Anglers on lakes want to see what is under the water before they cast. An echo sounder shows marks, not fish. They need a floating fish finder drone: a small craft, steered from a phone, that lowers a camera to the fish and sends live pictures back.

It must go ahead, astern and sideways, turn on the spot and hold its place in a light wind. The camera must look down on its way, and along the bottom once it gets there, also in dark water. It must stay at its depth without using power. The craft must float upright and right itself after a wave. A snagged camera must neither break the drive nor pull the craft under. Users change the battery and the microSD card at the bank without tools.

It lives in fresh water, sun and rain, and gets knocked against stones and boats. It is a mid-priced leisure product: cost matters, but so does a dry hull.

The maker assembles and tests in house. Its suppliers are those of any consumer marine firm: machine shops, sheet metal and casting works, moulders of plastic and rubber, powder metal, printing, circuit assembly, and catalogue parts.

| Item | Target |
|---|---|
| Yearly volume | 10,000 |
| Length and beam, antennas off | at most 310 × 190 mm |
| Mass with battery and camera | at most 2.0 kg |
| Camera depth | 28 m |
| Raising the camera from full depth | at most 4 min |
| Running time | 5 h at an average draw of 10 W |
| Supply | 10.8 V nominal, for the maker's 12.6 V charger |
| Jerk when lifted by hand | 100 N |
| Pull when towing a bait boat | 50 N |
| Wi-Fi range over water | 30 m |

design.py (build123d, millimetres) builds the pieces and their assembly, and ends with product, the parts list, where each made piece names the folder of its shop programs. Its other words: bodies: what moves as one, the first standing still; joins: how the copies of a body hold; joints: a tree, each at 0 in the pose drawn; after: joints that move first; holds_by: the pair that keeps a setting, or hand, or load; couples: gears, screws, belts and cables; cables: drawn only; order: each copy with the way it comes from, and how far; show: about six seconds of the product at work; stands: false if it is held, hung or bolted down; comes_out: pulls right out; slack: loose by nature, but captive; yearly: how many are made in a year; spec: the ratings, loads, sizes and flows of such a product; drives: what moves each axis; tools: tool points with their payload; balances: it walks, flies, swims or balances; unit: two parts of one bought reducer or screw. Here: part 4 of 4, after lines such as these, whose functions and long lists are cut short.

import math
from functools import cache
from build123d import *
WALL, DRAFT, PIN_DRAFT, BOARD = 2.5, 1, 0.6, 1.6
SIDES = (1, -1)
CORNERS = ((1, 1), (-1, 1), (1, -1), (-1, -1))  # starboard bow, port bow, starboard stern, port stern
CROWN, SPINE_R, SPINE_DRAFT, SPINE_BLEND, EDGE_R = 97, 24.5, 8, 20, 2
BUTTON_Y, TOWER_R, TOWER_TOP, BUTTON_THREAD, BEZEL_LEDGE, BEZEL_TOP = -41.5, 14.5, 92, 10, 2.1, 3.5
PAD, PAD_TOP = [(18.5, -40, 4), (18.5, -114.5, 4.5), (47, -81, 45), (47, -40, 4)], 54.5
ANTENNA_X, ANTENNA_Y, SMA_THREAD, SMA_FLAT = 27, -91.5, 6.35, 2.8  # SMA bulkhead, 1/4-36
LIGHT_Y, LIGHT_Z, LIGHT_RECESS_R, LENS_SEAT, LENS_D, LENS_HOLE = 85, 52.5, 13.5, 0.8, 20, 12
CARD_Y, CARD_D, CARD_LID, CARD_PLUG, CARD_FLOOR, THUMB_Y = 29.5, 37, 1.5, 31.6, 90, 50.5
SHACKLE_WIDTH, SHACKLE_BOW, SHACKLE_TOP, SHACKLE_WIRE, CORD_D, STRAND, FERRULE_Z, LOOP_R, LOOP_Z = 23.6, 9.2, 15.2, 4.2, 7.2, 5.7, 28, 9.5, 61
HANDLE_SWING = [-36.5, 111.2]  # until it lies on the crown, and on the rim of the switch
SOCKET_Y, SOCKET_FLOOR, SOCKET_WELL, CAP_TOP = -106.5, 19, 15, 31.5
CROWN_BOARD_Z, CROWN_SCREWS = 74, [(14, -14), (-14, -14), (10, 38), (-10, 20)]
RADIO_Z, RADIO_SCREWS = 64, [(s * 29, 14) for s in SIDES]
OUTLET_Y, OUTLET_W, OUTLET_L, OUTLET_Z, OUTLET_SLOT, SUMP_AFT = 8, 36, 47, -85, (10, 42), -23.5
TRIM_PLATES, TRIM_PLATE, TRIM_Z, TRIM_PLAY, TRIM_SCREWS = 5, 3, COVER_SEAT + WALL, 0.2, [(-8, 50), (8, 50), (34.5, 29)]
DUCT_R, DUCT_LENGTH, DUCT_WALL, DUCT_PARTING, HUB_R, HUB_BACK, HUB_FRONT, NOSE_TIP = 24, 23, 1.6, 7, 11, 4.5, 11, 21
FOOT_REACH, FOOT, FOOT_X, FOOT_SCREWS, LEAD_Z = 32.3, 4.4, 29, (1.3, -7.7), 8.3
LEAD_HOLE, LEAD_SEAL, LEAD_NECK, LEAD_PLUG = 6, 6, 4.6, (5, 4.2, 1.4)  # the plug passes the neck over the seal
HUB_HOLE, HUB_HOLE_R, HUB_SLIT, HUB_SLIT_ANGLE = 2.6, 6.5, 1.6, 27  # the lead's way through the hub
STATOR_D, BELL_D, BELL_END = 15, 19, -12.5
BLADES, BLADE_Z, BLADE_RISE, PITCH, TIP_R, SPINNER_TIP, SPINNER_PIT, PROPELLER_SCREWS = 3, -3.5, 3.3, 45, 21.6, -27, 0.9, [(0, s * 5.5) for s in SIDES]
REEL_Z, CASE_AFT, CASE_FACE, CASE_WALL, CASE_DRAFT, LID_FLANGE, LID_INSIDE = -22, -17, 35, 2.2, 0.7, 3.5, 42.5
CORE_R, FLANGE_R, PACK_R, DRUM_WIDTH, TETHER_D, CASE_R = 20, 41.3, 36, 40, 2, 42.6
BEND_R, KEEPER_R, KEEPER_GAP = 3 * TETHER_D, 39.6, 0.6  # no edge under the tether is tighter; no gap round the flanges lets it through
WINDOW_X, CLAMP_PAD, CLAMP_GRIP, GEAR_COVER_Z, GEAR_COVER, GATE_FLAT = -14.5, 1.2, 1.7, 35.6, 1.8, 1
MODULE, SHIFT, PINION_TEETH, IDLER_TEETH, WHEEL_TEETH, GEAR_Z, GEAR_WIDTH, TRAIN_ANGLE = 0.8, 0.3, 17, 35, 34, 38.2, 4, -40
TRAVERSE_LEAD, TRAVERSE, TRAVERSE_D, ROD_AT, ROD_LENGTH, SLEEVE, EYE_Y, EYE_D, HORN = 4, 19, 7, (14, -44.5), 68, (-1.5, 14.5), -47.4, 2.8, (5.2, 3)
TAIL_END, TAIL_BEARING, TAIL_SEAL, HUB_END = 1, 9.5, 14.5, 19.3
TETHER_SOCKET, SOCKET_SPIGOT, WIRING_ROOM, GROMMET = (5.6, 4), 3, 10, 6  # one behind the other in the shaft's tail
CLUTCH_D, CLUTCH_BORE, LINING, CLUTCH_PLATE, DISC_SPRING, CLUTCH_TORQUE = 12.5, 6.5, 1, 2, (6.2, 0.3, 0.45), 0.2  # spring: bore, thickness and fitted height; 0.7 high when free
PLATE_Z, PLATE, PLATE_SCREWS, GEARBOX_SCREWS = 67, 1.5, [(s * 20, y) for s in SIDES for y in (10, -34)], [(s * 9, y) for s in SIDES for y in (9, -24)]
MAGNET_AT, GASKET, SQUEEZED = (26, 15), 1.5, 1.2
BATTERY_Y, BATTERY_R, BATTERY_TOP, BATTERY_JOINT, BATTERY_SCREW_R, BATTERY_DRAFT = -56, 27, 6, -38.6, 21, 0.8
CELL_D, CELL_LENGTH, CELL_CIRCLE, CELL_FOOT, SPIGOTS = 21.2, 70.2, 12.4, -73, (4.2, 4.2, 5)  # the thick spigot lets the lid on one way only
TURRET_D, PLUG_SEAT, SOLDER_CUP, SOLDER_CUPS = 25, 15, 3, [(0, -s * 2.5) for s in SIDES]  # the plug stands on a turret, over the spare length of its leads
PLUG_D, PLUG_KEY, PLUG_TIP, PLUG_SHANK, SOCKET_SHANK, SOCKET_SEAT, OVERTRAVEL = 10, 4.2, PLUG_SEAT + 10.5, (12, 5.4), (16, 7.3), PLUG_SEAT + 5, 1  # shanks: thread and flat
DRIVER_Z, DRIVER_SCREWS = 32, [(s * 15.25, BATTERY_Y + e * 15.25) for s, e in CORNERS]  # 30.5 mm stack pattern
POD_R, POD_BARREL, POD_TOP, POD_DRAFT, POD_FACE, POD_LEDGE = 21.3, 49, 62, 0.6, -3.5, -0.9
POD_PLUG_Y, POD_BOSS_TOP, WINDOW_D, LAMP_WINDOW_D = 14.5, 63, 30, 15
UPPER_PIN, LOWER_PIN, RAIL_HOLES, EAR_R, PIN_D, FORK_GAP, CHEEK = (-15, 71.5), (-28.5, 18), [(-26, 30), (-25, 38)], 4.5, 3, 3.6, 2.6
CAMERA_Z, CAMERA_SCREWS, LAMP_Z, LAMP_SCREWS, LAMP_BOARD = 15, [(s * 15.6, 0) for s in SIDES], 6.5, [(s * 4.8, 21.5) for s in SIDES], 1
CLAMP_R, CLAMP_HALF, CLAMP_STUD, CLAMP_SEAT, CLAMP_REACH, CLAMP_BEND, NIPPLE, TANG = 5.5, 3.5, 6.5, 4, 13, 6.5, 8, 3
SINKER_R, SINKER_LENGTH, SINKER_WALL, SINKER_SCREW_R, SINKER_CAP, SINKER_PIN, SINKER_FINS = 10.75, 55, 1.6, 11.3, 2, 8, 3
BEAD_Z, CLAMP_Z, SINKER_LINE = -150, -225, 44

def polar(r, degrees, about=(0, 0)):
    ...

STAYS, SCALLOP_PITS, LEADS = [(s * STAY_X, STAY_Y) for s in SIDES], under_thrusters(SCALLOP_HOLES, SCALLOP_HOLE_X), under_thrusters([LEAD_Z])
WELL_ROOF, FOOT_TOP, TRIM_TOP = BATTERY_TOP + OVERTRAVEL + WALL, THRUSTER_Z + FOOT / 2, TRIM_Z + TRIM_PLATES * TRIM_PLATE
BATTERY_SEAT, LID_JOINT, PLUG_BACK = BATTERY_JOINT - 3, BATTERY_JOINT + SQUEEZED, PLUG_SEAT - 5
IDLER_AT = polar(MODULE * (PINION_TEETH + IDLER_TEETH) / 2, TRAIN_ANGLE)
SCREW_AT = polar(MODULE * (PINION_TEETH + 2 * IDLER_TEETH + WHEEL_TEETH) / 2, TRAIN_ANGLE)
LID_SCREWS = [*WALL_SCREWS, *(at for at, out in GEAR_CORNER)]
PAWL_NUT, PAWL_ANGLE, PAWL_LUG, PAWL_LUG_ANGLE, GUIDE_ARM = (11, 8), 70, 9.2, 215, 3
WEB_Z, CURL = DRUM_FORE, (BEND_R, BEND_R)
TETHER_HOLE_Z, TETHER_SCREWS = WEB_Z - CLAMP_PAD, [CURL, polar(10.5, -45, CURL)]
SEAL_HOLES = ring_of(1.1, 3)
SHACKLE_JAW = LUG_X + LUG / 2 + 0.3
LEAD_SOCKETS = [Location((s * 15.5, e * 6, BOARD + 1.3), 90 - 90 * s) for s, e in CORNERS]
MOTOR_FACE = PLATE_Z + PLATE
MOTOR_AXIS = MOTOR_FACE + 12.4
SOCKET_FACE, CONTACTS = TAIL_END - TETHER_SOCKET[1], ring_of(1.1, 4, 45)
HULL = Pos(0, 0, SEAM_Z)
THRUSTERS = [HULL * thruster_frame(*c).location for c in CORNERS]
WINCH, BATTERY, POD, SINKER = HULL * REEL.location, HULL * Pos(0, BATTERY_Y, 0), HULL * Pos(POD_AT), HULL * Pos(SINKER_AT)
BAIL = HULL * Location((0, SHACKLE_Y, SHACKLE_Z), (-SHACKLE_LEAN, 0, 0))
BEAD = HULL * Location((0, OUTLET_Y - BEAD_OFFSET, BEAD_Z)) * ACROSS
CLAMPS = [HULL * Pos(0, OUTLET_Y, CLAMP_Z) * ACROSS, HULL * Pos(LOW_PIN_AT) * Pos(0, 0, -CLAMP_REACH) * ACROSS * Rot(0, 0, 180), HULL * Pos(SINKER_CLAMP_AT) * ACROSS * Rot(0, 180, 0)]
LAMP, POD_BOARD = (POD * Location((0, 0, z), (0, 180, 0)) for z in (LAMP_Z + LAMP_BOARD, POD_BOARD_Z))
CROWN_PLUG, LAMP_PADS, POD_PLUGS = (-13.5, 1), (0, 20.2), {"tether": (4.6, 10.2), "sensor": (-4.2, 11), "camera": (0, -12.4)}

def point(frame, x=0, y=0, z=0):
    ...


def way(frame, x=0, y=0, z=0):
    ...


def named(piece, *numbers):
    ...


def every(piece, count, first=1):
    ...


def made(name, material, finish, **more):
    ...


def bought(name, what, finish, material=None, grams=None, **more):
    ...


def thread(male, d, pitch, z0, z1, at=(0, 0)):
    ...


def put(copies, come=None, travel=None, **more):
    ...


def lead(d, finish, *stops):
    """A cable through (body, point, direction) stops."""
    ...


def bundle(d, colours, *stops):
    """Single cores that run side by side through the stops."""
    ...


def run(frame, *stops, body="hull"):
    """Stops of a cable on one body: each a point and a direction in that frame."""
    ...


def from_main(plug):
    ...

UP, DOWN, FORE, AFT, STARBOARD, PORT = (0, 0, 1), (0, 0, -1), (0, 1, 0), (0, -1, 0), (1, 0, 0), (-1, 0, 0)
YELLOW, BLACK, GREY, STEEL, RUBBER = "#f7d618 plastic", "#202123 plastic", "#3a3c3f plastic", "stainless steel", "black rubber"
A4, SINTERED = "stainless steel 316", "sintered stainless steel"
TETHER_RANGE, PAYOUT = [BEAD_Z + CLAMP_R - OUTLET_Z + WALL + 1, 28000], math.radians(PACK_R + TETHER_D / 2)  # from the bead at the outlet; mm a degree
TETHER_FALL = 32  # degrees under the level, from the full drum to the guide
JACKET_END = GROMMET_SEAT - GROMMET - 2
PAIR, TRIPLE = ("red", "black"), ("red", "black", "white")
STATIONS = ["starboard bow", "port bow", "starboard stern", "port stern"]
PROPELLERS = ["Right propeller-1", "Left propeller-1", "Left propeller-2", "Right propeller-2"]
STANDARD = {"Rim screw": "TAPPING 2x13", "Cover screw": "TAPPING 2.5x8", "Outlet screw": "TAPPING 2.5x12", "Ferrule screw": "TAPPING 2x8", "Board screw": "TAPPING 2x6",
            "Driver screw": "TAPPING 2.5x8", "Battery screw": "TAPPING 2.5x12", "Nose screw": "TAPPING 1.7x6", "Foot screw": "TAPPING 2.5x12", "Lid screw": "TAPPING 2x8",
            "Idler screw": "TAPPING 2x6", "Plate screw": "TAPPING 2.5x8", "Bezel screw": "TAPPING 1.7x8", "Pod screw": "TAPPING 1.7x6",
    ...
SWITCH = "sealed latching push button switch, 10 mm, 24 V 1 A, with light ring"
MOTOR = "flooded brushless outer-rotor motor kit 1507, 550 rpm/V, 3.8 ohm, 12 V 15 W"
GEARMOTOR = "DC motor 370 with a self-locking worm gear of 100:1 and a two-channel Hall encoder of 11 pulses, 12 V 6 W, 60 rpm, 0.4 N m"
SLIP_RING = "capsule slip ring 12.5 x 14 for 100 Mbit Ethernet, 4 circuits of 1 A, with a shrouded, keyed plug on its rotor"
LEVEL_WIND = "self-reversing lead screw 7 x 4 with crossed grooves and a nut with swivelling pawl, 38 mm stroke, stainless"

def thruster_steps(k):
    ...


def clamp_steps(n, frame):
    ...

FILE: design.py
def thruster_lead(k):
    """From the stator along the strut, up through the foot and its seal, and on to its plug on the motor driver."""
    (side, end), (x, y) = CORNERS[k], LEADS[k]
    hole = polar(HUB_HOLE_R, HUB_SLIT_ANGLE)
    outside = run(THRUSTERS[k], ((*hole, 2.4), UP), ((*hole, 6.8), UP), ((7, 0.8, 9.6), (1, -0.8, 0)), ((HUB_R, 0, LEAD_Z), STARBOARD), ((23.5, 0, LEAD_Z), STARBOARD))
    bow = [((side * 44, 68, -2), (side * 0.6, -1, 0.2)), ((side * 60, 25, 4), AFT), ((side * 48, -30, 22), (-side * 0.6, -1, 0.5))] if end > 0 else [((side * 38, -78, 14), (0, 0.6, 1))]
    plug = (point(Pos(0, BATTERY_Y, DRIVER_Z) * LEAD_SOCKETS[k], LEAD_PLUG[0]), (-side, 0, 0))
    cores = bundle(1, ("black",) * 3, *outside, *run(HULL, ((x, y, FOOT_TOP + 13), UP), *bow, plug))
    for core, (u, v) in zip(cores, SEAL_HOLES):
        core["through"][len(outside):len(outside)] = [list(stop) for stop in run(HULL, *(((x + u, y + v, FOOT_TOP + z), UP) for z in (1, 7)))]
    return cores


def from_pod_board(plug):
    """Out of its socket, and round the flat of the board to its back."""
    x, y = POD_PLUGS[plug]
    return run(POD_BOARD, ((x, y, LAMP_BOARD), UP), ((x, y, 6), UP), ((x, y + 3.8, 9.8), FORE), ((x, y + 7.6, 6), DOWN), ((x, y + 7, -1), (0, -0.2, -1)), body="pod")


def tether_end():
    """Through the drum's window, round inside the core, under the clamp, and by the shaft's slot through the grommet, where its jacket ends."""
    z, r = TETHER_HOLE_Z, -WINDOW_X
    clockwise = lambda radius, angle, about=(0, 0): ((*polar(radius, angle, about), z), (*polar(1, angle - 90), 0))
    return run(WINCH, ((WINDOW_X + 0.4, -14.2, z), (-0.34, 0.94, 0)), ((WINDOW_X, -11.5, z), FORE), ((WINDOW_X + 0.1, -3, z), FORE), *(clockwise(r, a) for a in (160, 120, 80)), *(clockwise(BEND_R, a, CURL) for a in (45, 0, -45, -90)),
               ((0, 0, z - BEND_R), DOWN), ((0, 0, JACKET_END), DOWN), body="drum")

def battery_lead(k):
    """From its pad on the protection board, once round in a flat coil, and up to its solder cup: 70 long, so it is soldered with the lid beside the cells."""
    pad, first = CELL_FOOT + CELL_LENGTH + 2.6, 90 + 180 * k
    coil = [((*polar(9.2 - 0.8 * n, a), pad + 1.6 + 0.1 * n), (*polar(1, a + 95), 0)) for n in range(5) for a in [first + 60 + 85 * n]]
    return run(BATTERY, ((*polar(2, first), pad), (*polar(1, first), 0.1)), *coil, ((*SOLDER_CUPS[k], PLUG_BACK - SOLDER_CUP), UP))


def thrust(*turns):
    """Degrees that each propeller has screwed toward its nose cone."""
    return {at: turn * (1 if "Right" in propeller else -1) for at, propeller, turn in zip(STATIONS, PROPELLERS, turns)}


def attitude(degrees):
    """The pod turned up from nose-down, over a sinker that stays upright."""
    return {"tether bend": 0.4 * degrees, "pod pitch": 0.6 * degrees, "line swing": -degrees}


def antenna_lead(side):
    return lead(1.2, "grey plastic", *run(HULL, ((side * 24, 3, RADIO_Z - 1.5), AFT), ((side * 24, -20, 61), AFT), ((side * 27, -50, 44), (0, -1, -0.7)), ((side * 27, -80, 33), AFT),
                                          ((side * ANTENNA_X, ANTENNA_Y, PAD_TOP - WALL - 8), UP)))


product = {
    "name": "Fish finder drone",
    "yearly": 10000,
    "pieces": {
        **made("Lower shell", "PC-ABS", BLACK), **made("Upper shell", "ASA", YELLOW), **made("Keel cover", "PC-ABS", BLACK),
        **made("Outlet frame", "acetal (POM)", BLACK), **made("Keel gasket", "silicone", RUBBER), **made("Tow eye", "PA6-GF30", BLACK),
        **made("Trim plate", "galvanised steel DX51D", "zinc steel"),
        **made("Card cover", "PC-ABS", BLACK), **made("Button bezel", "PC-ABS", BLACK), **made("Light lens", "PC", "#fbe04a plastic"),
        **made("Socket cap", "silicone", RUBBER), **made("Ferrule half", "PA6-GF30", GREY),
        **made("Main board", "FR4", "green plastic"), **made("Crown board", "FR4", "green plastic"), **made("Lamp board", "FR4", "black plastic"), **made("Pod board", "FR4", "green plastic"),
        **made("Battery base", "PC-ABS V0", BLACK), **made("Battery lid", "PC-ABS V0", BLACK), **made("Battery gasket", "silicone", RUBBER),
        **made("Duct", "PA6-GF30", BLACK), **made("Nose cone", "PA6-GF30", BLACK), **made("Thruster shaft", A4, STEEL),
        **made("Right propeller", "PC", BLACK), **made("Left propeller", "PC", BLACK),
        **made("Reel case", "PC-ABS", GREY), **made("Reel lid", "PC-ABS", GREY), **made("Gear cover", "PC-ABS", GREY), **made("Tether clamp", "PA6-GF30", BLACK),
        **made("Drum", "acetal (POM)", "white plastic"), **made("Reel shaft", A4, STEEL), **made("Clutch cup", "stainless steel 303", STEEL), **made("Clutch plate", SINTERED, STEEL),
        **made("Pinion", SINTERED, STEEL), **made("Idler", SINTERED, STEEL), **made("Traverse wheel", SINTERED, STEEL),
        **made("Cable guide", "acetal (POM)", "white plastic"), **made("Motor plate", "aluminium 5052-H32", "aluminium"),
        **made("Bead half", "PA6-GF30", BLACK), **made("Clamp body", "PA6-GF30", BLACK), **made("Clamp cap", "PA6-GF30", BLACK),
        **made("Pod housing", "PC", BLACK), **made("Pod bezel", "PC", YELLOW), **made("Pod gasket", "silicone", RUBBER),
        **made("Sinker jacket", "PC-ABS", BLACK), **made("Sinker cap", "PC-ABS", BLACK),
        **{name: {"bought": what, "finish": STEEL, "material": A4} for name, what in STANDARD.items()},
        # Both large O-rings are half a per cent shorter than the inner walls of their grooves, and cling to them
        **bought("Seam seal", "O-ring 194 x 1.78, silicone", "red rubber", "silicone"),
        **bought("Reel gasket", "O-ring 98 x 2, silicone", "red rubber", "silicone"), **bought("Pod socket seal", "ORING 9x1", RUBBER, "silicone"),
        **bought("Battery plug seal", "ORING 13x1", RUBBER, "silicone"), **bought("Battery socket seal", "ORING 17x1", RUBBER, "silicone"),
        **bought("Stern socket seal", "ORING 9x1", RUBBER, "silicone"), **bought("Antenna seal", "ORING 7x1", RUBBER, "silicone"),
        **bought("Card seal", "ORING 31x1.5", RUBBER, "silicone"), **bought("Button seal", "ORING 10x1.5", RUBBER, "silicone"),
        **bought("Switch gasket", "silicone sealing washer 10 x 12 x 0.5", RUBBER, "silicone"),
        **bought("Insert", "INSERT M2x4", "brass"), **bought("Bow LED", "LED 5", "clear"), **bought("Drum magnet", "MAGNET 4x2", "black paint"),  # epoxy-coated
        **bought("Thumb screw", "knurled thumb screw M2 x 5", STEEL, A4, threads=[thread(True, 2, 0.4, 0, -5)]),
        **bought("Power switch", SWITCH, "#e4fbff plastic", "PC", 4, threads=[thread(True, BUTTON_THREAD, 0.75, 0, -11)]), **bought("Power button", SWITCH, YELLOW, "PC", 0.4),
        **bought("Antenna socket", "sealed SMA bulkhead jack on a coaxial lead", "brass", "brass C360", 3, threads=[thread(True, SMA_THREAD, 0.706, -WALL, 8.5)]),
        **bought("Antenna nut", "SMA nut 1/4-36", "brass", "brass C360", threads=[thread(False, SMA_THREAD, 0.706, 0, 2)]),
        **bought("Antenna", "dual-band Wi-Fi whip antenna 5 dBi, SMA", GREY, "ABS", 13, threads=[thread(False, SMA_THREAD, 0.706, 2.6, 9)]),
        **bought("Stern socket", "sealed M8 panel socket, 4 pins, 30 V 3 A", "nickel", "brass C360", 6, threads=[thread(True, 8, 1, 0, -9)]),
        **bought("Shackle", "stainless bow shackle 4 mm", "#595c60 paint", A4, threads=[{"male": False, "d": 2.5, "pitch": 0.45, "from": [-SHACKLE_JAW, 0, 0], "to": [-SHACKLE_WIDTH / 2, 0, 0]}]),
        **bought("Shackle pin", "shoulder screw 3 x 18.6 with M2.5 thread and locking patch", STEEL, A4, threads=[thread(True, 2.5, 0.45, -SHACKLE_JAW, -SHACKLE_WIDTH / 2)]),
        **bought("Carrying loop", "spliced endless loop of braided polyester cord 7 mm, 140 round", "black fabric", "fabric", 5),
        **bought("Radio module", "dual-band Wi-Fi router and video module, 10/100 Ethernet port, 2 antenna ports, 5 V 2.5 W", "#1d4f8c plastic", "FR4", 14),
        **bought("Motor driver", "four-channel reversible sensorless brushless motor driver with motor sockets, 3S, 4 x 6 A", "#16301f plastic", "FR4", 12),
        **bought("Thruster plug", "keyed low-profile crimp plug, 3 ways at 1.2 mm, 2.5 A", "white plastic", "PBT-GF30"),
        **bought("Battery socket", "sealed keyed panel socket M16, 4 pins, 15 A", BLACK, "PBT-GF30", 4, threads=[thread(True, SOCKET_SHANK[0], 1, SOCKET_SEAT, SOCKET_SEAT + 6)]),
        **bought("Battery plug", "sealed keyed panel plug M12 with O-ring and solder cups, 4 pins, 15 A", BLACK, "PBT-GF30", 3, threads=[thread(True, PLUG_SHANK[0], 1, PLUG_SEAT, PLUG_BACK)]),
        **bought("Battery socket nut", "panel nut M16 x 1, 19 across flats", "nickel", "brass C360", threads=[thread(False, SOCKET_SHANK[0], 1, 0, 3)]),
        **bought("Battery plug nut", "panel nut M12 x 1, 14 across flats", BLACK, "PBT-GF30", threads=[thread(False, PLUG_SHANK[0], 1, 0, 2.2)]),
        **bought("Cell", "lithium-ion cell 21700, 3.6 V 4800 mAh", "#3f8f5a plastic", "steel DC01", 69),
        **bought("Cell pad", "self-adhesive foam pad 6 x 6 x 1.5", RUBBER, "foam"),
        **bought("Protection board", "3S lithium protection board 15 A with thermistor", "green plastic", "FR4", 2),
        **bought("Bush", "flanged polymer plain bearing 3 x 4.5 x 3.75", "#d8d2b8 plastic", "acetal (POM)"),
        **bought("Stator", MOTOR, "copper", "copper", 7),
        **bought("Rotor", MOTOR, "blackened steel", "stainless steel 430", 10, threads=[thread(False, 2, 0.4, BELL_END, BELL_END + 3.1, at) for at in PROPELLER_SCREWS]),
        **bought("Lead seal", "ribbed silicone wire seal for a 6 mm bore and three cores of 1 mm", "red rubber", "silicone"),
        **bought("Shaft grommet", "ribbed silicone wire seal for a 4 mm bore and a 2 mm cable", "red rubber", "silicone"),
        **bought("Tether socket", "keyed circular socket with a knurled 4 mm spigot, 4 crimp contacts, 1 A", BLACK, "PBT-GF30"),
        **bought("Wound tether", "tether cable: 29 m of polyurethane line 2 mm, with an aramid cord and two twisted pairs", RUBBER, "TPU", 142),
        **bought("Hall switch", "Hall switch TO-92 on a lead, 3.3 V", BLACK, "PBT-GF30", 0.3),
        **bought("Nose seal", "rotary lip seal 8 x 14 x 4", RUBBER, "rubber NBR"), **bought("Tail seal", "rotary lip seal 6 x 14 x 4", RUBBER, "rubber NBR"),
        **bought("Slip ring case", SLIP_RING, BLACK, "ABS", 6), **bought("Slip ring rotor", SLIP_RING, "gold", "ABS", 2),
        **bought("Slip ring screw", "thread-forming shoulder screw 2 x 5 with a shoulder 3 x 1.7", STEEL, A4, threads=[thread(True, 2, -0.8, 0, -5)]),
        **bought("Clutch spring", "disc spring 12.5 x 6.2 x 0.3, 0.7 high when free, made to order", "blackened steel", "spring steel", flexible=True),
        **bought("Clutch lining", "friction washer 6.5 x 12.5 x 1", "#7a4a26 plastic", "phenolic laminate"),
        **bought("Traverse screw", LEVEL_WIND, STEEL, A4),
        **bought("Pawl nut", LEVEL_WIND, "bronze", "phosphor bronze", threads=[thread(False, 2, 0.4, GUIDE_ARM / 2, PAWL_NUT[1] - GUIDE_ARM / 2, polar(PAWL_LUG, PAWL_LUG_ANGLE))]),
        **bought("Gearmotor", GEARMOTOR, "zinc steel", "zinc", 150, threads=[thread(False, 3, 0.5, MOTOR_FACE, MOTOR_FACE + 6, at) for at in GEARBOX_SCREWS]),
        **bought("Gearmotor shaft", GEARMOTOR, "steel", "steel C45"),
        **bought("Camera window", "toughened glass disc 30 x 2", "clear", "glass"), **bought("Lamp window", "toughened glass disc 15 x 1.5", "clear", "glass"),
        **bought("Camera", "network camera module 2 MP 1080p with 2.7 mm M12 lens and tilt sensor, 10/100 Ethernet and a serial port, 9 to 30 V, 1.5 W, with a 12 V lamp output", "#2b2e33 plastic", "FR4", 18),
        **bought("Depth sensor", "gel-filled pressure and temperature sensor 30 bar in a sealed capsule, I2C, 3.3 V", YELLOW, "PBT-GF30", 1),
        **bought("Pod socket", "sealed panel socket M10, 4 pins, 30 V 2 A", BLACK, "PA6", 3, threads=[thread(True, 10, 1, 1.5, 8.5), thread(True, 8, 0.75, 0, -6)]),
        **bought("Pod socket nut", "slotted ring nut M8 x 0.75", "nickel", "brass C360", threads=[thread(False, 8, 0.75, 0, -2.5)]),
        **bought("Tether plug", "sealed cable plug with M10 nut and gland, wired after threading, 4 pins, 30 V 2 A", BLACK, "PA6", 4, threads=[thread(False, 10, 1, 2, 8.5)]),
        **bought("Release pin", "ball detent pin 3 x 9 with pull ring", STEEL, A4), **bought("Clevis pin", "grooved clevis pin 3 x 11", STEEL, A4),
        **bought("Sinker line", "polyurethane cord 2 mm, 90 long", RUBBER, "TPU"), **bought("Sinker core", "cast lead fishing weight 17 x 51", "#6d7075 paint", "lead", 130),
    },
    "bodies": {
        "hull": ["Lower shell-1"],
        **{f"{at} propeller": [PROPELLERS[k], *(f"{piece}-{k + 1}" for piece in ("Rotor", "Thruster shaft", "Shaft clip")), *every("Propeller screw", 2, 2 * k + 1)] for k, at in enumerate(STATIONS)},
        "drum": ["Drum-1", "Wound tether-1", "Drum magnet-1", "Reel shaft-1", "Shaft grommet-1", "Pinion-1", "Nose bearing inner-1", "Tail bearing inner-1", "Slip ring rotor-1", "Gearmotor shaft-1",
                 "Tether clamp-1", *every("Tether screw", 2), "Tether socket-1", "Clutch cup-1", "Clutch pin-1", *(c for piece in ("spring", "plate", "lining") for c in every(f"Clutch {piece}", 2))],
        "idler": ["Idler-1"], "traverse screw": ["Traverse screw-1", "Traverse wheel-1"], "guide": ["Cable guide-1", "Pawl nut-1", "Guide screw-1"],
        "bead": [*every("Bead half", 2), "Clamp screw-4", "Clamp nut-4"], "hanger": ["Clamp body-1", "Clamp cap-1", "Clamp screw-1", "Clamp nut-1"],
        "pod": ["Pod housing-1", "Pod bezel-1", "Pod gasket-1", *every("Bezel screw", 4), "Camera window-1", "Lamp window-1", "Camera-1", "Lamp board-1", "Pod board-1", *every("Pod screw", 6),
                "Depth sensor-1", "Pod socket-1", "Pod socket seal-1", "Pod socket nut-1", "Tether plug-1", "Release pin-1", "Clevis pin-1", "Pin clip-1"],
        "sinker line": ["Sinker line-1", *(c for piece in ("Clamp body", "Clamp cap", "Clamp screw", "Clamp nut") for c in named(piece, 2, 3))],
        "sinker": ["Sinker jacket-1", "Sinker core-1", "Sinker cap-1", *every("Sinker screw", 3), "Clevis pin-2", "Pin clip-2"],
        "handle": ["Shackle-1", "Shackle pin-1", "Carrying loop-1", *every("Ferrule half", 2), *every("Ferrule screw", 2)],
        "button": ["Power button-1"], "card cover": ["Card cover-1"], "thumb screw": ["Thumb screw-1"],
    },
    "joins": [
        ["Insert-1", "Upper shell-1", "press"], ["Light lens-1", "Upper shell-1", "glue"], ["Bow LED-1", "Light lens-1", "glue"], ["Socket cap-1", "Stern socket-1", "press"],
        ["Tow pin-1", "Tow eye-1", "press"], ["Battery base-1", "Keel cover-1", "snap"],
        # The protection board's nickel tabs are spot-welded to the cells
        *(join for n in (1, 2, 3) for join in (["Protection board-1", f"Cell-{n}", "glue"], [f"Cell pad-{n}", f"Cell-{n}", "glue"])),
        *([f"Ferrule half-{n}", "Carrying loop-1", "clamp"] for n in (1, 2)), ["Carrying loop-1", "Shackle-1", "linked"],
        *([f"Bush-{n}", f"Duct-{(n + 1) // 2}", "press"] for n in range(1, 9)),
        *(join for n in range(1, 5) for join in ([f"Stator-{n}", f"Duct-{n}", "glue"], [f"Thruster shaft-{n}", f"Rotor-{n}", "press"], [f"Shaft clip-{n}", f"Thruster shaft-{n}", "snap"],
                                                 [f"Lead seal-{n}", "Lower shell-1", "press"], [f"Thruster plug-{n}", "Motor driver-1", "press"])),
        ["Drum-1", "Reel shaft-1", "press"], ["Wound tether-1", "Drum-1", "linked"], ["Drum magnet-1", "Drum-1", "press"], ["Hall switch-1", "Reel case-1", "glue"],
        ["Shaft grommet-1", "Reel shaft-1", "press"], ["Tether socket-1", "Reel shaft-1", "press"], ["Slip ring rotor-1", "Tether socket-1", "press"],
        ["Clutch pin-1", "Reel shaft-1", "press"], ["Clutch pin-1", "Clutch cup-1", "press"],
        ["Nose seal-1", "Reel lid-1", "press"], ["Nose bearing outer-1", "Reel lid-1", "press"], ["Nose bearing inner-1", "Reel shaft-1", "press"],
        ["Tail seal-1", "Reel case-1", "press"], ["Tail bearing outer-1", "Reel case-1", "press"], ["Tail bearing inner-1", "Reel shaft-1", "press"],
        ["Traverse wheel-1", "Traverse screw-1", "glue"], ["Guide rod-1", "Reel lid-1", "press"],
        ["Camera window-1", "Pod bezel-1", "glue"], ["Lamp window-1", "Pod bezel-1", "glue"], ["Depth sensor-1", "Pod housing-1", "glue"],
        ["Release pin-1", "Pod housing-1", "snap"], *([f"Pin clip-{n}", f"Clevis pin-{n}", "snap"] for n in (1, 2)), *([f"Clamp body-{n}", "Sinker line-1", "clamp"] for n in (2, 3)),
    ],
    "joints": [
        *({"name": at, "type": "hinge", "on": "hull", "moves": f"{at} propeller", "at": point(frame), "axis": way(frame, z=1)} for at, frame in zip(STATIONS, THRUSTERS)),
        {"name": "reel", "type": "hinge", "on": "hull", "moves": "drum", "at": point(WINCH, z=OUTLET_Y), "axis": FORE},
        {"name": "idler", "type": "hinge", "on": "hull", "moves": "idler", "at": point(WINCH, *IDLER_AT, GEAR_Z + GEAR_WIDTH / 2), "axis": FORE},
        {"name": "traverse", "type": "hinge", "on": "hull", "moves": "traverse screw", "at": point(WINCH, *SCREW_AT, OUTLET_Y), "axis": FORE},
        {"name": "level wind", "type": "slide", "on": "hull", "moves": "guide", "at": point(WINCH, *SCREW_AT, OUTLET_Y), "axis": FORE, "range": [-TRAVERSE, TRAVERSE]},
        {"name": "tether", "type": "cord", "on": "guide", "moves": "bead", "at": point(WINCH, 0, EYE_Y, OUTLET_Y), "axis": DOWN, "range": TETHER_RANGE},
        # The tether bends freely between bead and clamp
        {"name": "tether bend", "type": "hinge", "on": "bead", "moves": "hanger", "at": point(CLAMPS[0], y=NIPPLE), "axis": STARBOARD, "slack": True},
        {"name": "pod pitch", "type": "hinge", "on": "hanger", "moves": "pod", "at": point(POD, 0, *UPPER_PIN), "axis": STARBOARD, "range": [0, 90], "slack": True},
        {"name": "line swing", "type": "hinge", "on": "pod", "moves": "sinker line", "at": point(POD, 0, *LOWER_PIN), "axis": STARBOARD, "range": [-90, 0], "slack": True},
        {"name": "sinker swing", "type": "hinge", "on": "sinker line", "moves": "sinker", "at": point(SINKER, z=SINKER_PIN), "axis": STARBOARD, "slack": True},
        {"name": "handle", "type": "hinge", "on": "hull", "moves": "handle", "at": point(BAIL), "axis": STARBOARD, "range": HANDLE_SWING, "holds_by": "posed"},
        {"name": "power", "type": "slide", "on": "hull", "moves": "button", "at": point(HULL, 0, BUTTON_Y, TOWER_TOP), "axis": DOWN, "range": [0, 1.2]},
        {"name": "cover screw", "type": "screw", "on": "hull", "moves": "thumb screw", "at": point(HULL, 0, THUMB_Y, CROWN), "axis": UP, "pitch": 0.4, "range": [0, 9000], "comes_out": True},
        {"name": "card cover", "type": "slide", "on": "hull", "moves": "card cover", "at": point(HULL, 0, CARD_Y, CROWN), "axis": UP, "range": [0, 9], "comes_out": True, "after": {"cover screw": 9000}},
    ],
    "couples": [
        {"follows": "idler", "drive": "reel", "ratio": -PINION_TEETH / IDLER_TEETH, "between": ["Idler-1", "Pinion-1"]},
        {"follows": "traverse", "drive": "idler", "ratio": -IDLER_TEETH / WHEEL_TEETH, "between": ["Traverse wheel-1", "Idler-1"]},
        # The screw reverses the guide at each end of its stroke; the ratio holds for one stroke
        {"follows": "level wind", "drive": "traverse", "ratio": TRAVERSE_LEAD / 360, "between": ["Pawl nut-1", "Traverse screw-1"], "unit": True},
        # The ratio is that of the full drum, and falls to 0.37 on the bare core
        {"follows": "tether", "drive": "reel", "ratio": PAYOUT, "drum": "Wound tether-1"},
    ],
    "drives": [
        *({"joint": at, "by": [f"Stator-{k + 1}", f"Rotor-{k + 1}"], "rated": 0.02, "peak": 0.04, "speed": 18000} for k, at in enumerate(STATIONS)),
        # The clutch slips under the gearbox's 0.4 N m, whichever side pulls: at 5.4 N in the line on the full drum. The worm locks itself
        {"joint": "reel", "by": ["Gearmotor-1", "Gearmotor shaft-1"], "rated": CLUTCH_TORQUE, "peak": CLUTCH_TORQUE, "speed": 324, "brake": True},
    ],
    "tools": [{"on": "Pod bezel-1", "at": point(POD, z=POD_FACE), "payload_kg": 0}],
    "balances": True,
    "stands": False,
    # Rails: battery 10.8 V (12.6 full), 11 A at most, through the protection board, a 12 A fuse and the switch that the power button works; that switch cuts every drive.
    # From it: the motor driver (4 x 2.3 A), the reel's bridge (0.53 A) and the stern socket (0.5 A). 24 V, 0.1 A for the tether, whose pairs carry it as phantom power and leave 23 V at the pod;
    # 5 V, 1 A for the radio; 3.3 V, 0.2 A for controller, sensors and card. In the pod, 3.3 V, 10 mA for its controller and the depth sensor.
    # Thrusters: a three-core lead each from the motor driver. Hall switch, button and bow light: a lead each to the main board.
    # Reel motor: six cores to the main board, for bridge and encoder. A count is 0.05 mm of line; the reel creeps the last of it home, stops when its current shows 4 N on the bead, and takes that as zero.
    # Turns that the clutch lets slip are counted by the Hall switch at the drum.
    # Camera: 100 Mbit Ethernet on two pairs through pod board, plug, tether, drum shaft, slip ring and main board to the radio. Depth sensor: I2C to the pod board, and on by the camera's serial port.
    # Lamp: two cores from the camera. GPS, compass, card and reset: the crown board's lead. Antennas: coaxial leads from the radio.
    "cables": [
        lead(TETHER_D, RUBBER, *run(WINCH, ((*polar(PACK_R + TETHER_D / 2, 270 - TETHER_FALL), OUTLET_Y), (*polar(1, -TETHER_FALL), 0))),
             *run(WINCH, ((*polar(BEND_R + 1, 90 - TETHER_FALL, (-BEND_R - 1, EYE_Y)), OUTLET_Y), (*polar(1, -TETHER_FALL), 0)), ((0, EYE_Y, OUTLET_Y), AFT), body="guide"),
             *run(HULL, ((0, OUTLET_Y, BEAD_Z), DOWN), body="bead"), *run(CLAMPS[0], ((0, CLAMP_BEND, 0), AFT), ((CLAMP_BEND, 0, 0), STARBOARD), body="hanger"),
             *run(POD, ((0, POD_PLUG_Y - 6, POD_BOSS_TOP + 33), FORE), ((0, POD_PLUG_Y, POD_BOSS_TOP + 22), DOWN), body="pod")),
        lead(TETHER_D, RUBBER, *tether_end()),
        *(lead(0.5, f"{colour} plastic", *run(WINCH, ((0.35 * x, 0.35 * y, JACKET_END), DOWN), ((x, y, TAIL_END + SOCKET_SPIGOT), DOWN), body="drum")) for colour, (x, y) in zip((*TRIPLE, "white"), CONTACTS)),
        *bundle(0.8, (*TRIPLE, "white"), *from_main("tether"), *run(HULL, ((48, 10, 30), (0.2, -1, -0.6)), ((30, -23.5, 0), (-0.7, 0, -0.7)), ((5, -24.4, REEL_Z + 3), (-0.85, 0, -0.5)), ((0, -21, REEL_Z), FORE))),
        *bundle(2.2, PAIR, *from_main("battery"), *run(HULL, ((32, -30, 32), (0, -1, -0.5)), ((29, -47, 27), (-0.4, -1, 0)), ((17, BATTERY_Y, SOCKET_SEAT + 8.3), PORT), ((7, BATTERY_Y, SOCKET_SEAT + 8.3), PORT))),
        *bundle(2.2, PAIR, *from_main("driver power"), *run(HULL, ((-9, -26, 37), (0, -1, -0.3)), ((-8, BATTERY_Y + 18, DRIVER_Z + BOARD + 1.4), AFT))),
        lead(1.6, "white plastic", *from_main("driver signal"), *run(HULL, ((-12, -23, 42), (1, -0.6, 0)), ((0, BATTERY_Y + 18.5, DRIVER_Z + BOARD + 2), AFT))),
        *(core for k in range(4) for core in thruster_lead(k)),
        *bundle(1, TRIPLE * 2, *from_main("reel motor"), *run(HULL, ((24, 78, 10), (0, 0.3, -1)), ((21, 82, -40), DOWN), ((19, MOTOR_AXIS, -76), (-0.1, 0, -1)), ((9.5, MOTOR_AXIS, REEL_Z - 62.6), PORT))),
        *bundle(0.8, TRIPLE, *from_main("hall"), *run(HULL, ((-30, -20, 26), (0.4, -0.4, -1)), ((-MAGNET_AT[0], -20.4, REEL_Z + MAGNET_AT[1] + 6.5), DOWN))),
        *bundle(0.8, (*TRIPLE, "black"), *from_main("button"), *run(HULL, ((30, -22, 42), (-0.5, -1, 0)), ((8, -38, 52), (-0.5, -0.3, 1)), ((0, BUTTON_Y, TOWER_TOP - 15), UP))),
        *bundle(0.9, (*TRIPLE, "white"), *from_main("stern socket"), *run(HULL, ((44, -20, 32), (0, -1, -0.4)), ((30, -84, 14), (-0.5, -1, -0.4)), ((6, -102, 1), (-1, -0.6, 0)), ((0, SOCKET_Y, SOCKET_FLOOR - 9), UP))),
        *bundle(0.8, PAIR, *from_main("light"), *run(HULL, ((8, 56, 42), (-0.4, 1, 0.3)), ((0, LIGHT_Y + LENS_SEAT - 12.8, LIGHT_Z), FORE))),
        *bundle(0.9, TRIPLE * 2, *from_main("radio"), *run(HULL, ((-14, 53, 46), (0, 0.5, 1)), ((-8, 40, 58), AFT), ((0, 4, 57.5), AFT), ((0, 2, RADIO_Z - 2.5), UP))),
        *bundle(0.9, TRIPLE * 2, *from_main("crown"), *run(HULL, ((-50, 21, 47), UP), ((-42, 14, 66), (0.6, -0.4, 1)), ((-22, 3, 84), (1, -0.2, 0.2)), ((*CROWN_PLUG, CROWN_BOARD_Z + BOARD), DOWN))),
        *(antenna_lead(side) for side in SIDES),
        # In the battery: the strap between two cells, the minus lead and the strap's tap up to the protection board, and the two coiled leads to the plug
        lead(1, "nickel", *run(BATTERY, ((0, 7, CELL_FOOT - 0.5), (-0.5, -0.87, 0)), ((-6, -3.5, CELL_FOOT - 0.5), (-0.5, -0.87, 0)))),
        lead(1.6, "black plastic", *run(BATTERY, ((6, -3.5, CELL_FOOT - 0.8), (-0.87, 0.5, 0)), ((2.4, -1.4, CELL_FOOT - 0.9), (-0.87, 0.5, 0)), ((0.4, -0.2, CELL_FOOT + 2), UP), ((0.4, -0.2, CELL_FOOT + CELL_LENGTH), UP))),
        lead(0.7, "white plastic", *run(BATTERY, ((-3, 1.75, CELL_FOOT - 0.5), (0.87, -0.5, 0)), ((-1, 0.6, CELL_FOOT + 2), UP), ((-1, 0.6, CELL_FOOT + CELL_LENGTH), UP))),
        *(lead(1.6, f"{colour} rubber", *battery_lead(k)) for k, colour in enumerate(PAIR)),
        *bundle(0.7, (*TRIPLE, "white"), *from_pod_board("tether"), *run(POD, ((0, POD_PLUG_Y, POD_BOSS_TOP - 6), UP), body="pod")),
        *bundle(0.7, (*TRIPLE, "white"), *from_pod_board("sensor"), *run(POD, ((2, 7, 47), (-0.2, -1, 0.6)), ((0, -0.5, POD_TOP - 4.6), UP), body="pod")),
        *bundle(0.7, (*TRIPLE, "white") * 2, *run(POD_BOARD, ((*POD_PLUGS["camera"], LAMP_BOARD), UP), body="pod"), *run(POD, ((0, -9, CAMERA_Z + 7.2), DOWN), body="pod")),
        *bundle(0.9, PAIR, *run(POD, ((0, 13, CAMERA_Z + 6.6), FORE), ((0, LAMP_PADS[1], LAMP_Z + LAMP_BOARD), DOWN), body="pod")),
    ],
    "order": [
        *(step for k in range(4) for step in thruster_steps(k)),
        {"group": "level wind", "steps": [put(["Traverse screw-1", "Pawl nut-1"]), put("Cable guide-1", AFT, 36), put("Guide screw-1", AFT, 12), put("Gear cover-1", FORE, 14), put("Traverse wheel-1", FORE, 12)]},
        {"group": "case", "steps": [put("Reel case-1"), put(["Tail bearing outer-1", "Tail bearing inner-1"], FORE, 30), put("Tail seal-1", FORE, 26), put("Hall switch-1", AFT, 5)]},
        {"group": "reel motor", "steps": [put(["Gearmotor-1", "Gearmotor shaft-1"]), put("Motor plate-1", AFT, 14), put(every("Gearbox screw", 4), AFT, 14)]},
        # The clutch is stacked on a D mandrel, which keeps the flats of its plates in line until the cup is pinned
        {"group": "clutch", "steps": [put("Clutch cup-1"), *(put(f"Clutch {piece}", AFT, 14) for piece in ("lining-1", "plate-1", "spring-1", "spring-2", "plate-2", "lining-2"))]},
        # The shaft stands on its head while a tube presses the bearing on by its inner ring; a wider tube round the head then presses the outer ring into the lid
        {"group": "reel shaft", "steps": [put("Reel shaft-1"), put(["Nose bearing outer-1", "Nose bearing inner-1"], AFT, 56)]},
        {"group": "reel", "steps": [
            put("Reel lid-1"), put("Nose seal-1", FORE, 26), put("@reel shaft", FORE, 70), put("@clutch", FORE, 16), put("Clutch pin-1", PORT, 30),
            put("Pinion-1", AFT, 46), put("Idler-1", AFT, 10), put("Guide rod-1", AFT, 14), put("@level wind", AFT, 70), put(["Idler screw-1", *every("Gear cover screw", 2)], AFT, 10), put("Drum-1", AFT, 60), put("Drum magnet-1", AFT, 5),
            # The tether's end hangs out of the tail while it takes its grommet and is crimped into its socket; it is drawn back as the socket is pressed home, and clamped last
            put("Wound tether-1", in_place="wound"), put("Shaft grommet-1", AFT, 22), put("Tether socket-1", AFT, 10), put("Tether clamp-1", AFT, 45), put(every("Tether screw", 2), AFT, 50),
            put("Reel gasket-1", AFT, 60), put("@case", AFT, 60), put(every("Lid screw", len(LID_SCREWS)), FORE, 14),
            put(["Slip ring case-1", "Slip ring rotor-1"], AFT, 30), put(every("Slip ring screw", 2), AFT, 10), put("@reel motor", FORE, 16), put(every("Plate screw", 4), FORE, 24)]},
        *({"group": f"antenna socket {n}", "steps": [put(f"Antenna socket-{n}"), put(f"Antenna seal-{n}", UP, 13)]} for n in (1, 2)),
        {"group": "dome", "steps": [
            put("Upper shell-1"), put("Insert-1", UP, 8), put("Light lens-1", FORE, 40), put("Bow LED-1", AFT, 12), put("Button seal-1", UP, 5), put("Button bezel-1", UP, 6), put("Switch gasket-1", UP, 4),
            put(["Power switch-1", "Power button-1"], UP, 22), put("Switch nut-1", DOWN, 90), put("@antenna socket 1", DOWN, 66), put("@antenna socket 2", DOWN, 66), put(every("Antenna nut", 2), UP, 12),
            put("Stern socket seal-1", UP, 14), put("Stern socket-1", UP, 24), put("Socket nut-1", DOWN, 20), put("Crown board-1", DOWN, 95), put(every("Board screw", 4), DOWN, 85), put("Radio module-1", DOWN, 70),
            put(every("Board screw", 2, 5), DOWN, 75), put("Main board-1", DOWN, 60), put(every("Board screw", 4, 7), DOWN, 62)]},
        # The plug goes into the lid with its leads on it; they are soldered to the board before the lid is turned over on to the cells
        {"group": "battery lid", "steps": [put("Battery lid-1"), put("Battery plug seal-1", UP, 4), put("Battery plug-1", UP, 12), put("Battery plug nut-1", DOWN, 56)]},
        {"group": "battery", "steps": [put("Battery base-1"), put(every("Cell pad", 3), UP, 40), *(put(cell, UP, 40) for cell in every("Cell", 3)), put("Protection board-1", UP, 5), put("Battery gasket-1", UP, 45), put("@battery lid", UP, 48),
                                       put(every("Battery screw", 3), DOWN, 75)]},
        {"group": "handle", "steps": [put("Shackle-1"), put("Carrying loop-1", in_place="threaded"), put("Ferrule half-1", STARBOARD, 12), put("Ferrule half-2", PORT, 12),
                                      put("Ferrule screw-1", STARBOARD, 14), put("Ferrule screw-2", PORT, 14)]},
        {"group": "pod face", "steps": [put("Pod bezel-1"), put(["Camera window-1", "Lamp window-1"], DOWN, 8), put("Pod gasket-1", UP, 20), put("Lamp board-1", UP, 12), put("Camera-1", UP, 18),
                                        put(every("Pod screw", 4), UP, 20)]},
        {"group": "pod", "steps": [put("Pod housing-1"), put("Depth sensor-1", UP, 18), put("Pod socket seal-1", UP, 4), put("Pod socket-1", UP, 18), put("Pod socket nut-1", DOWN, 68),
                                   put("Pod board-1", DOWN, 46), put(every("Pod screw", 2, 5), DOWN, 48), put("@pod face", DOWN, 30), put(every("Bezel screw", 4), DOWN, 10)]},
        {"group": "sinker", "steps": [put("Sinker jacket-1"), put("Sinker core-1", UP, 56), put("Sinker cap-1", UP, 6), put(every("Sinker screw", 3), UP, 16)]},
        {"group": "sinker line", "steps": [put("Sinker line-1"), put("Clamp body-2", way(CLAMPS[1], z=-1), 8), *clamp_steps(2, CLAMPS[1]), put("Clamp body-3", way(CLAMPS[2], z=-1), 8), *clamp_steps(3, CLAMPS[2])]},
        put("Lower shell-1"), *(put(plate, UP, 100) for plate in every("Trim plate", TRIM_PLATES)), put(every("Trim washer", 3), UP, 86), put(every("Trim screw", 3), UP, 96),
        put("Keel gasket-1", UP, 110), put("@reel", UP, 110), put("Outlet frame-1", DOWN, 24), put(every("Outlet screw", 4), DOWN, 30), put(every("Stay screw", 2), UP, 12),
        put("Battery socket seal-1", DOWN, 110), put("Battery socket-1", DOWN, 120), put("Battery socket nut-1", UP, 12),
        # Each thruster comes with seal and plug on its lead: the plug goes through the hull first, and the seal follows on the foot
        *(put(f"@thruster {n}", DOWN, 95) for n in range(1, 5)), put(every("Foot screw", 8), DOWN, 80),
        put("Motor driver-1", UP, 10), put(every("Driver screw", 4), UP, 12), put(named("Thruster plug", 1, 3), STARBOARD, 8), put(named("Thruster plug", 2, 4), PORT, 8),

        put("Seam seal-1", UP, 40), put("@dome", UP, 40), put(every("Rim screw", 16), DOWN, 16),
        put("Keel cover-1", DOWN, 75), put(every("Cover screw", 4), DOWN, 45), put("Tow eye-1", AFT, 10), put("Tow pin-1", STARBOARD, 24),
        put("Card seal-1", UP, 8), put("Card cover-1", UP, 10), put("Thumb screw-1", UP, 10), put("Socket cap-1", UP, 16), put("@handle", way(BAIL, z=1), 14), put("Shackle pin-1", STARBOARD, 28),
        put("@battery", DOWN, 132), put(every("Antenna", 2), UP, 12),
        put("Bead half-1", PORT, 8), *clamp_steps(4, BEAD), put("Clamp body-1", PORT, 8), *clamp_steps(1, CLAMPS[0]), put("@pod", DOWN, 14), put("Release pin-1", PORT, 16), put("Tether plug-1", UP, 10),
        put("@sinker line", AFT, 14), put("Clevis pin-1", PORT, 14), put("Pin clip-1", path=[[0, 4, 0], [8, 0, 0]]), put("@sinker", DOWN, 12), put("Clevis pin-2", PORT, 14), put("Pin clip-2", FORE, 8),
    ],
    "show": [
        {"move": {"power": 1.2}, "seconds": 0.25}, {"light": True, "move": {"power": 0}, "seconds": 0.25},
        {"move": {"reel": -85, **thrust(720, 720, -720, -720)}, "seconds": 1.2, "steady": True},
        {"move": {"reel": -4, **thrust(900, 900, -900, -900)}, "seconds": 0.9, "steady": True},
        {"move": {**attitude(45), **thrust(1080, 1080, -1080, -1080)}, "seconds": 0.5, "steady": True},
        {"move": {"reel": 60, **attitude(90), **thrust(1260, 1260, -1260, -1260)}, "seconds": 0.6, "steady": True},
        {"move": thrust(1980, 540, -1980, -540), "seconds": 1, "steady": True},
        {"move": {"reel": -4, **attitude(45)}, "seconds": 0.6, "steady": True},
        {"move": {"reel": -85, **attitude(0)}, "seconds": 0.9},
    ],
    # Loads: the level wind's running torque, a jerk on the handle, a towed boat, and 28 m of water on the camera's window
    "spec": {"size": [None, 278, None], "grams": 2000, "volts": 10.8, "watts": 10, "run_hours": 5,
             "loads": [{"joint": "traverse", "newton_metres": 0.02}, {"on": "Shackle-1", "newtons": 100, "way": UP}, {"on": "Tow eye-1", "newtons": 50, "way": AFT},
                       {"on": "Camera window-1", "newtons": 200, "way": UP}]},
}
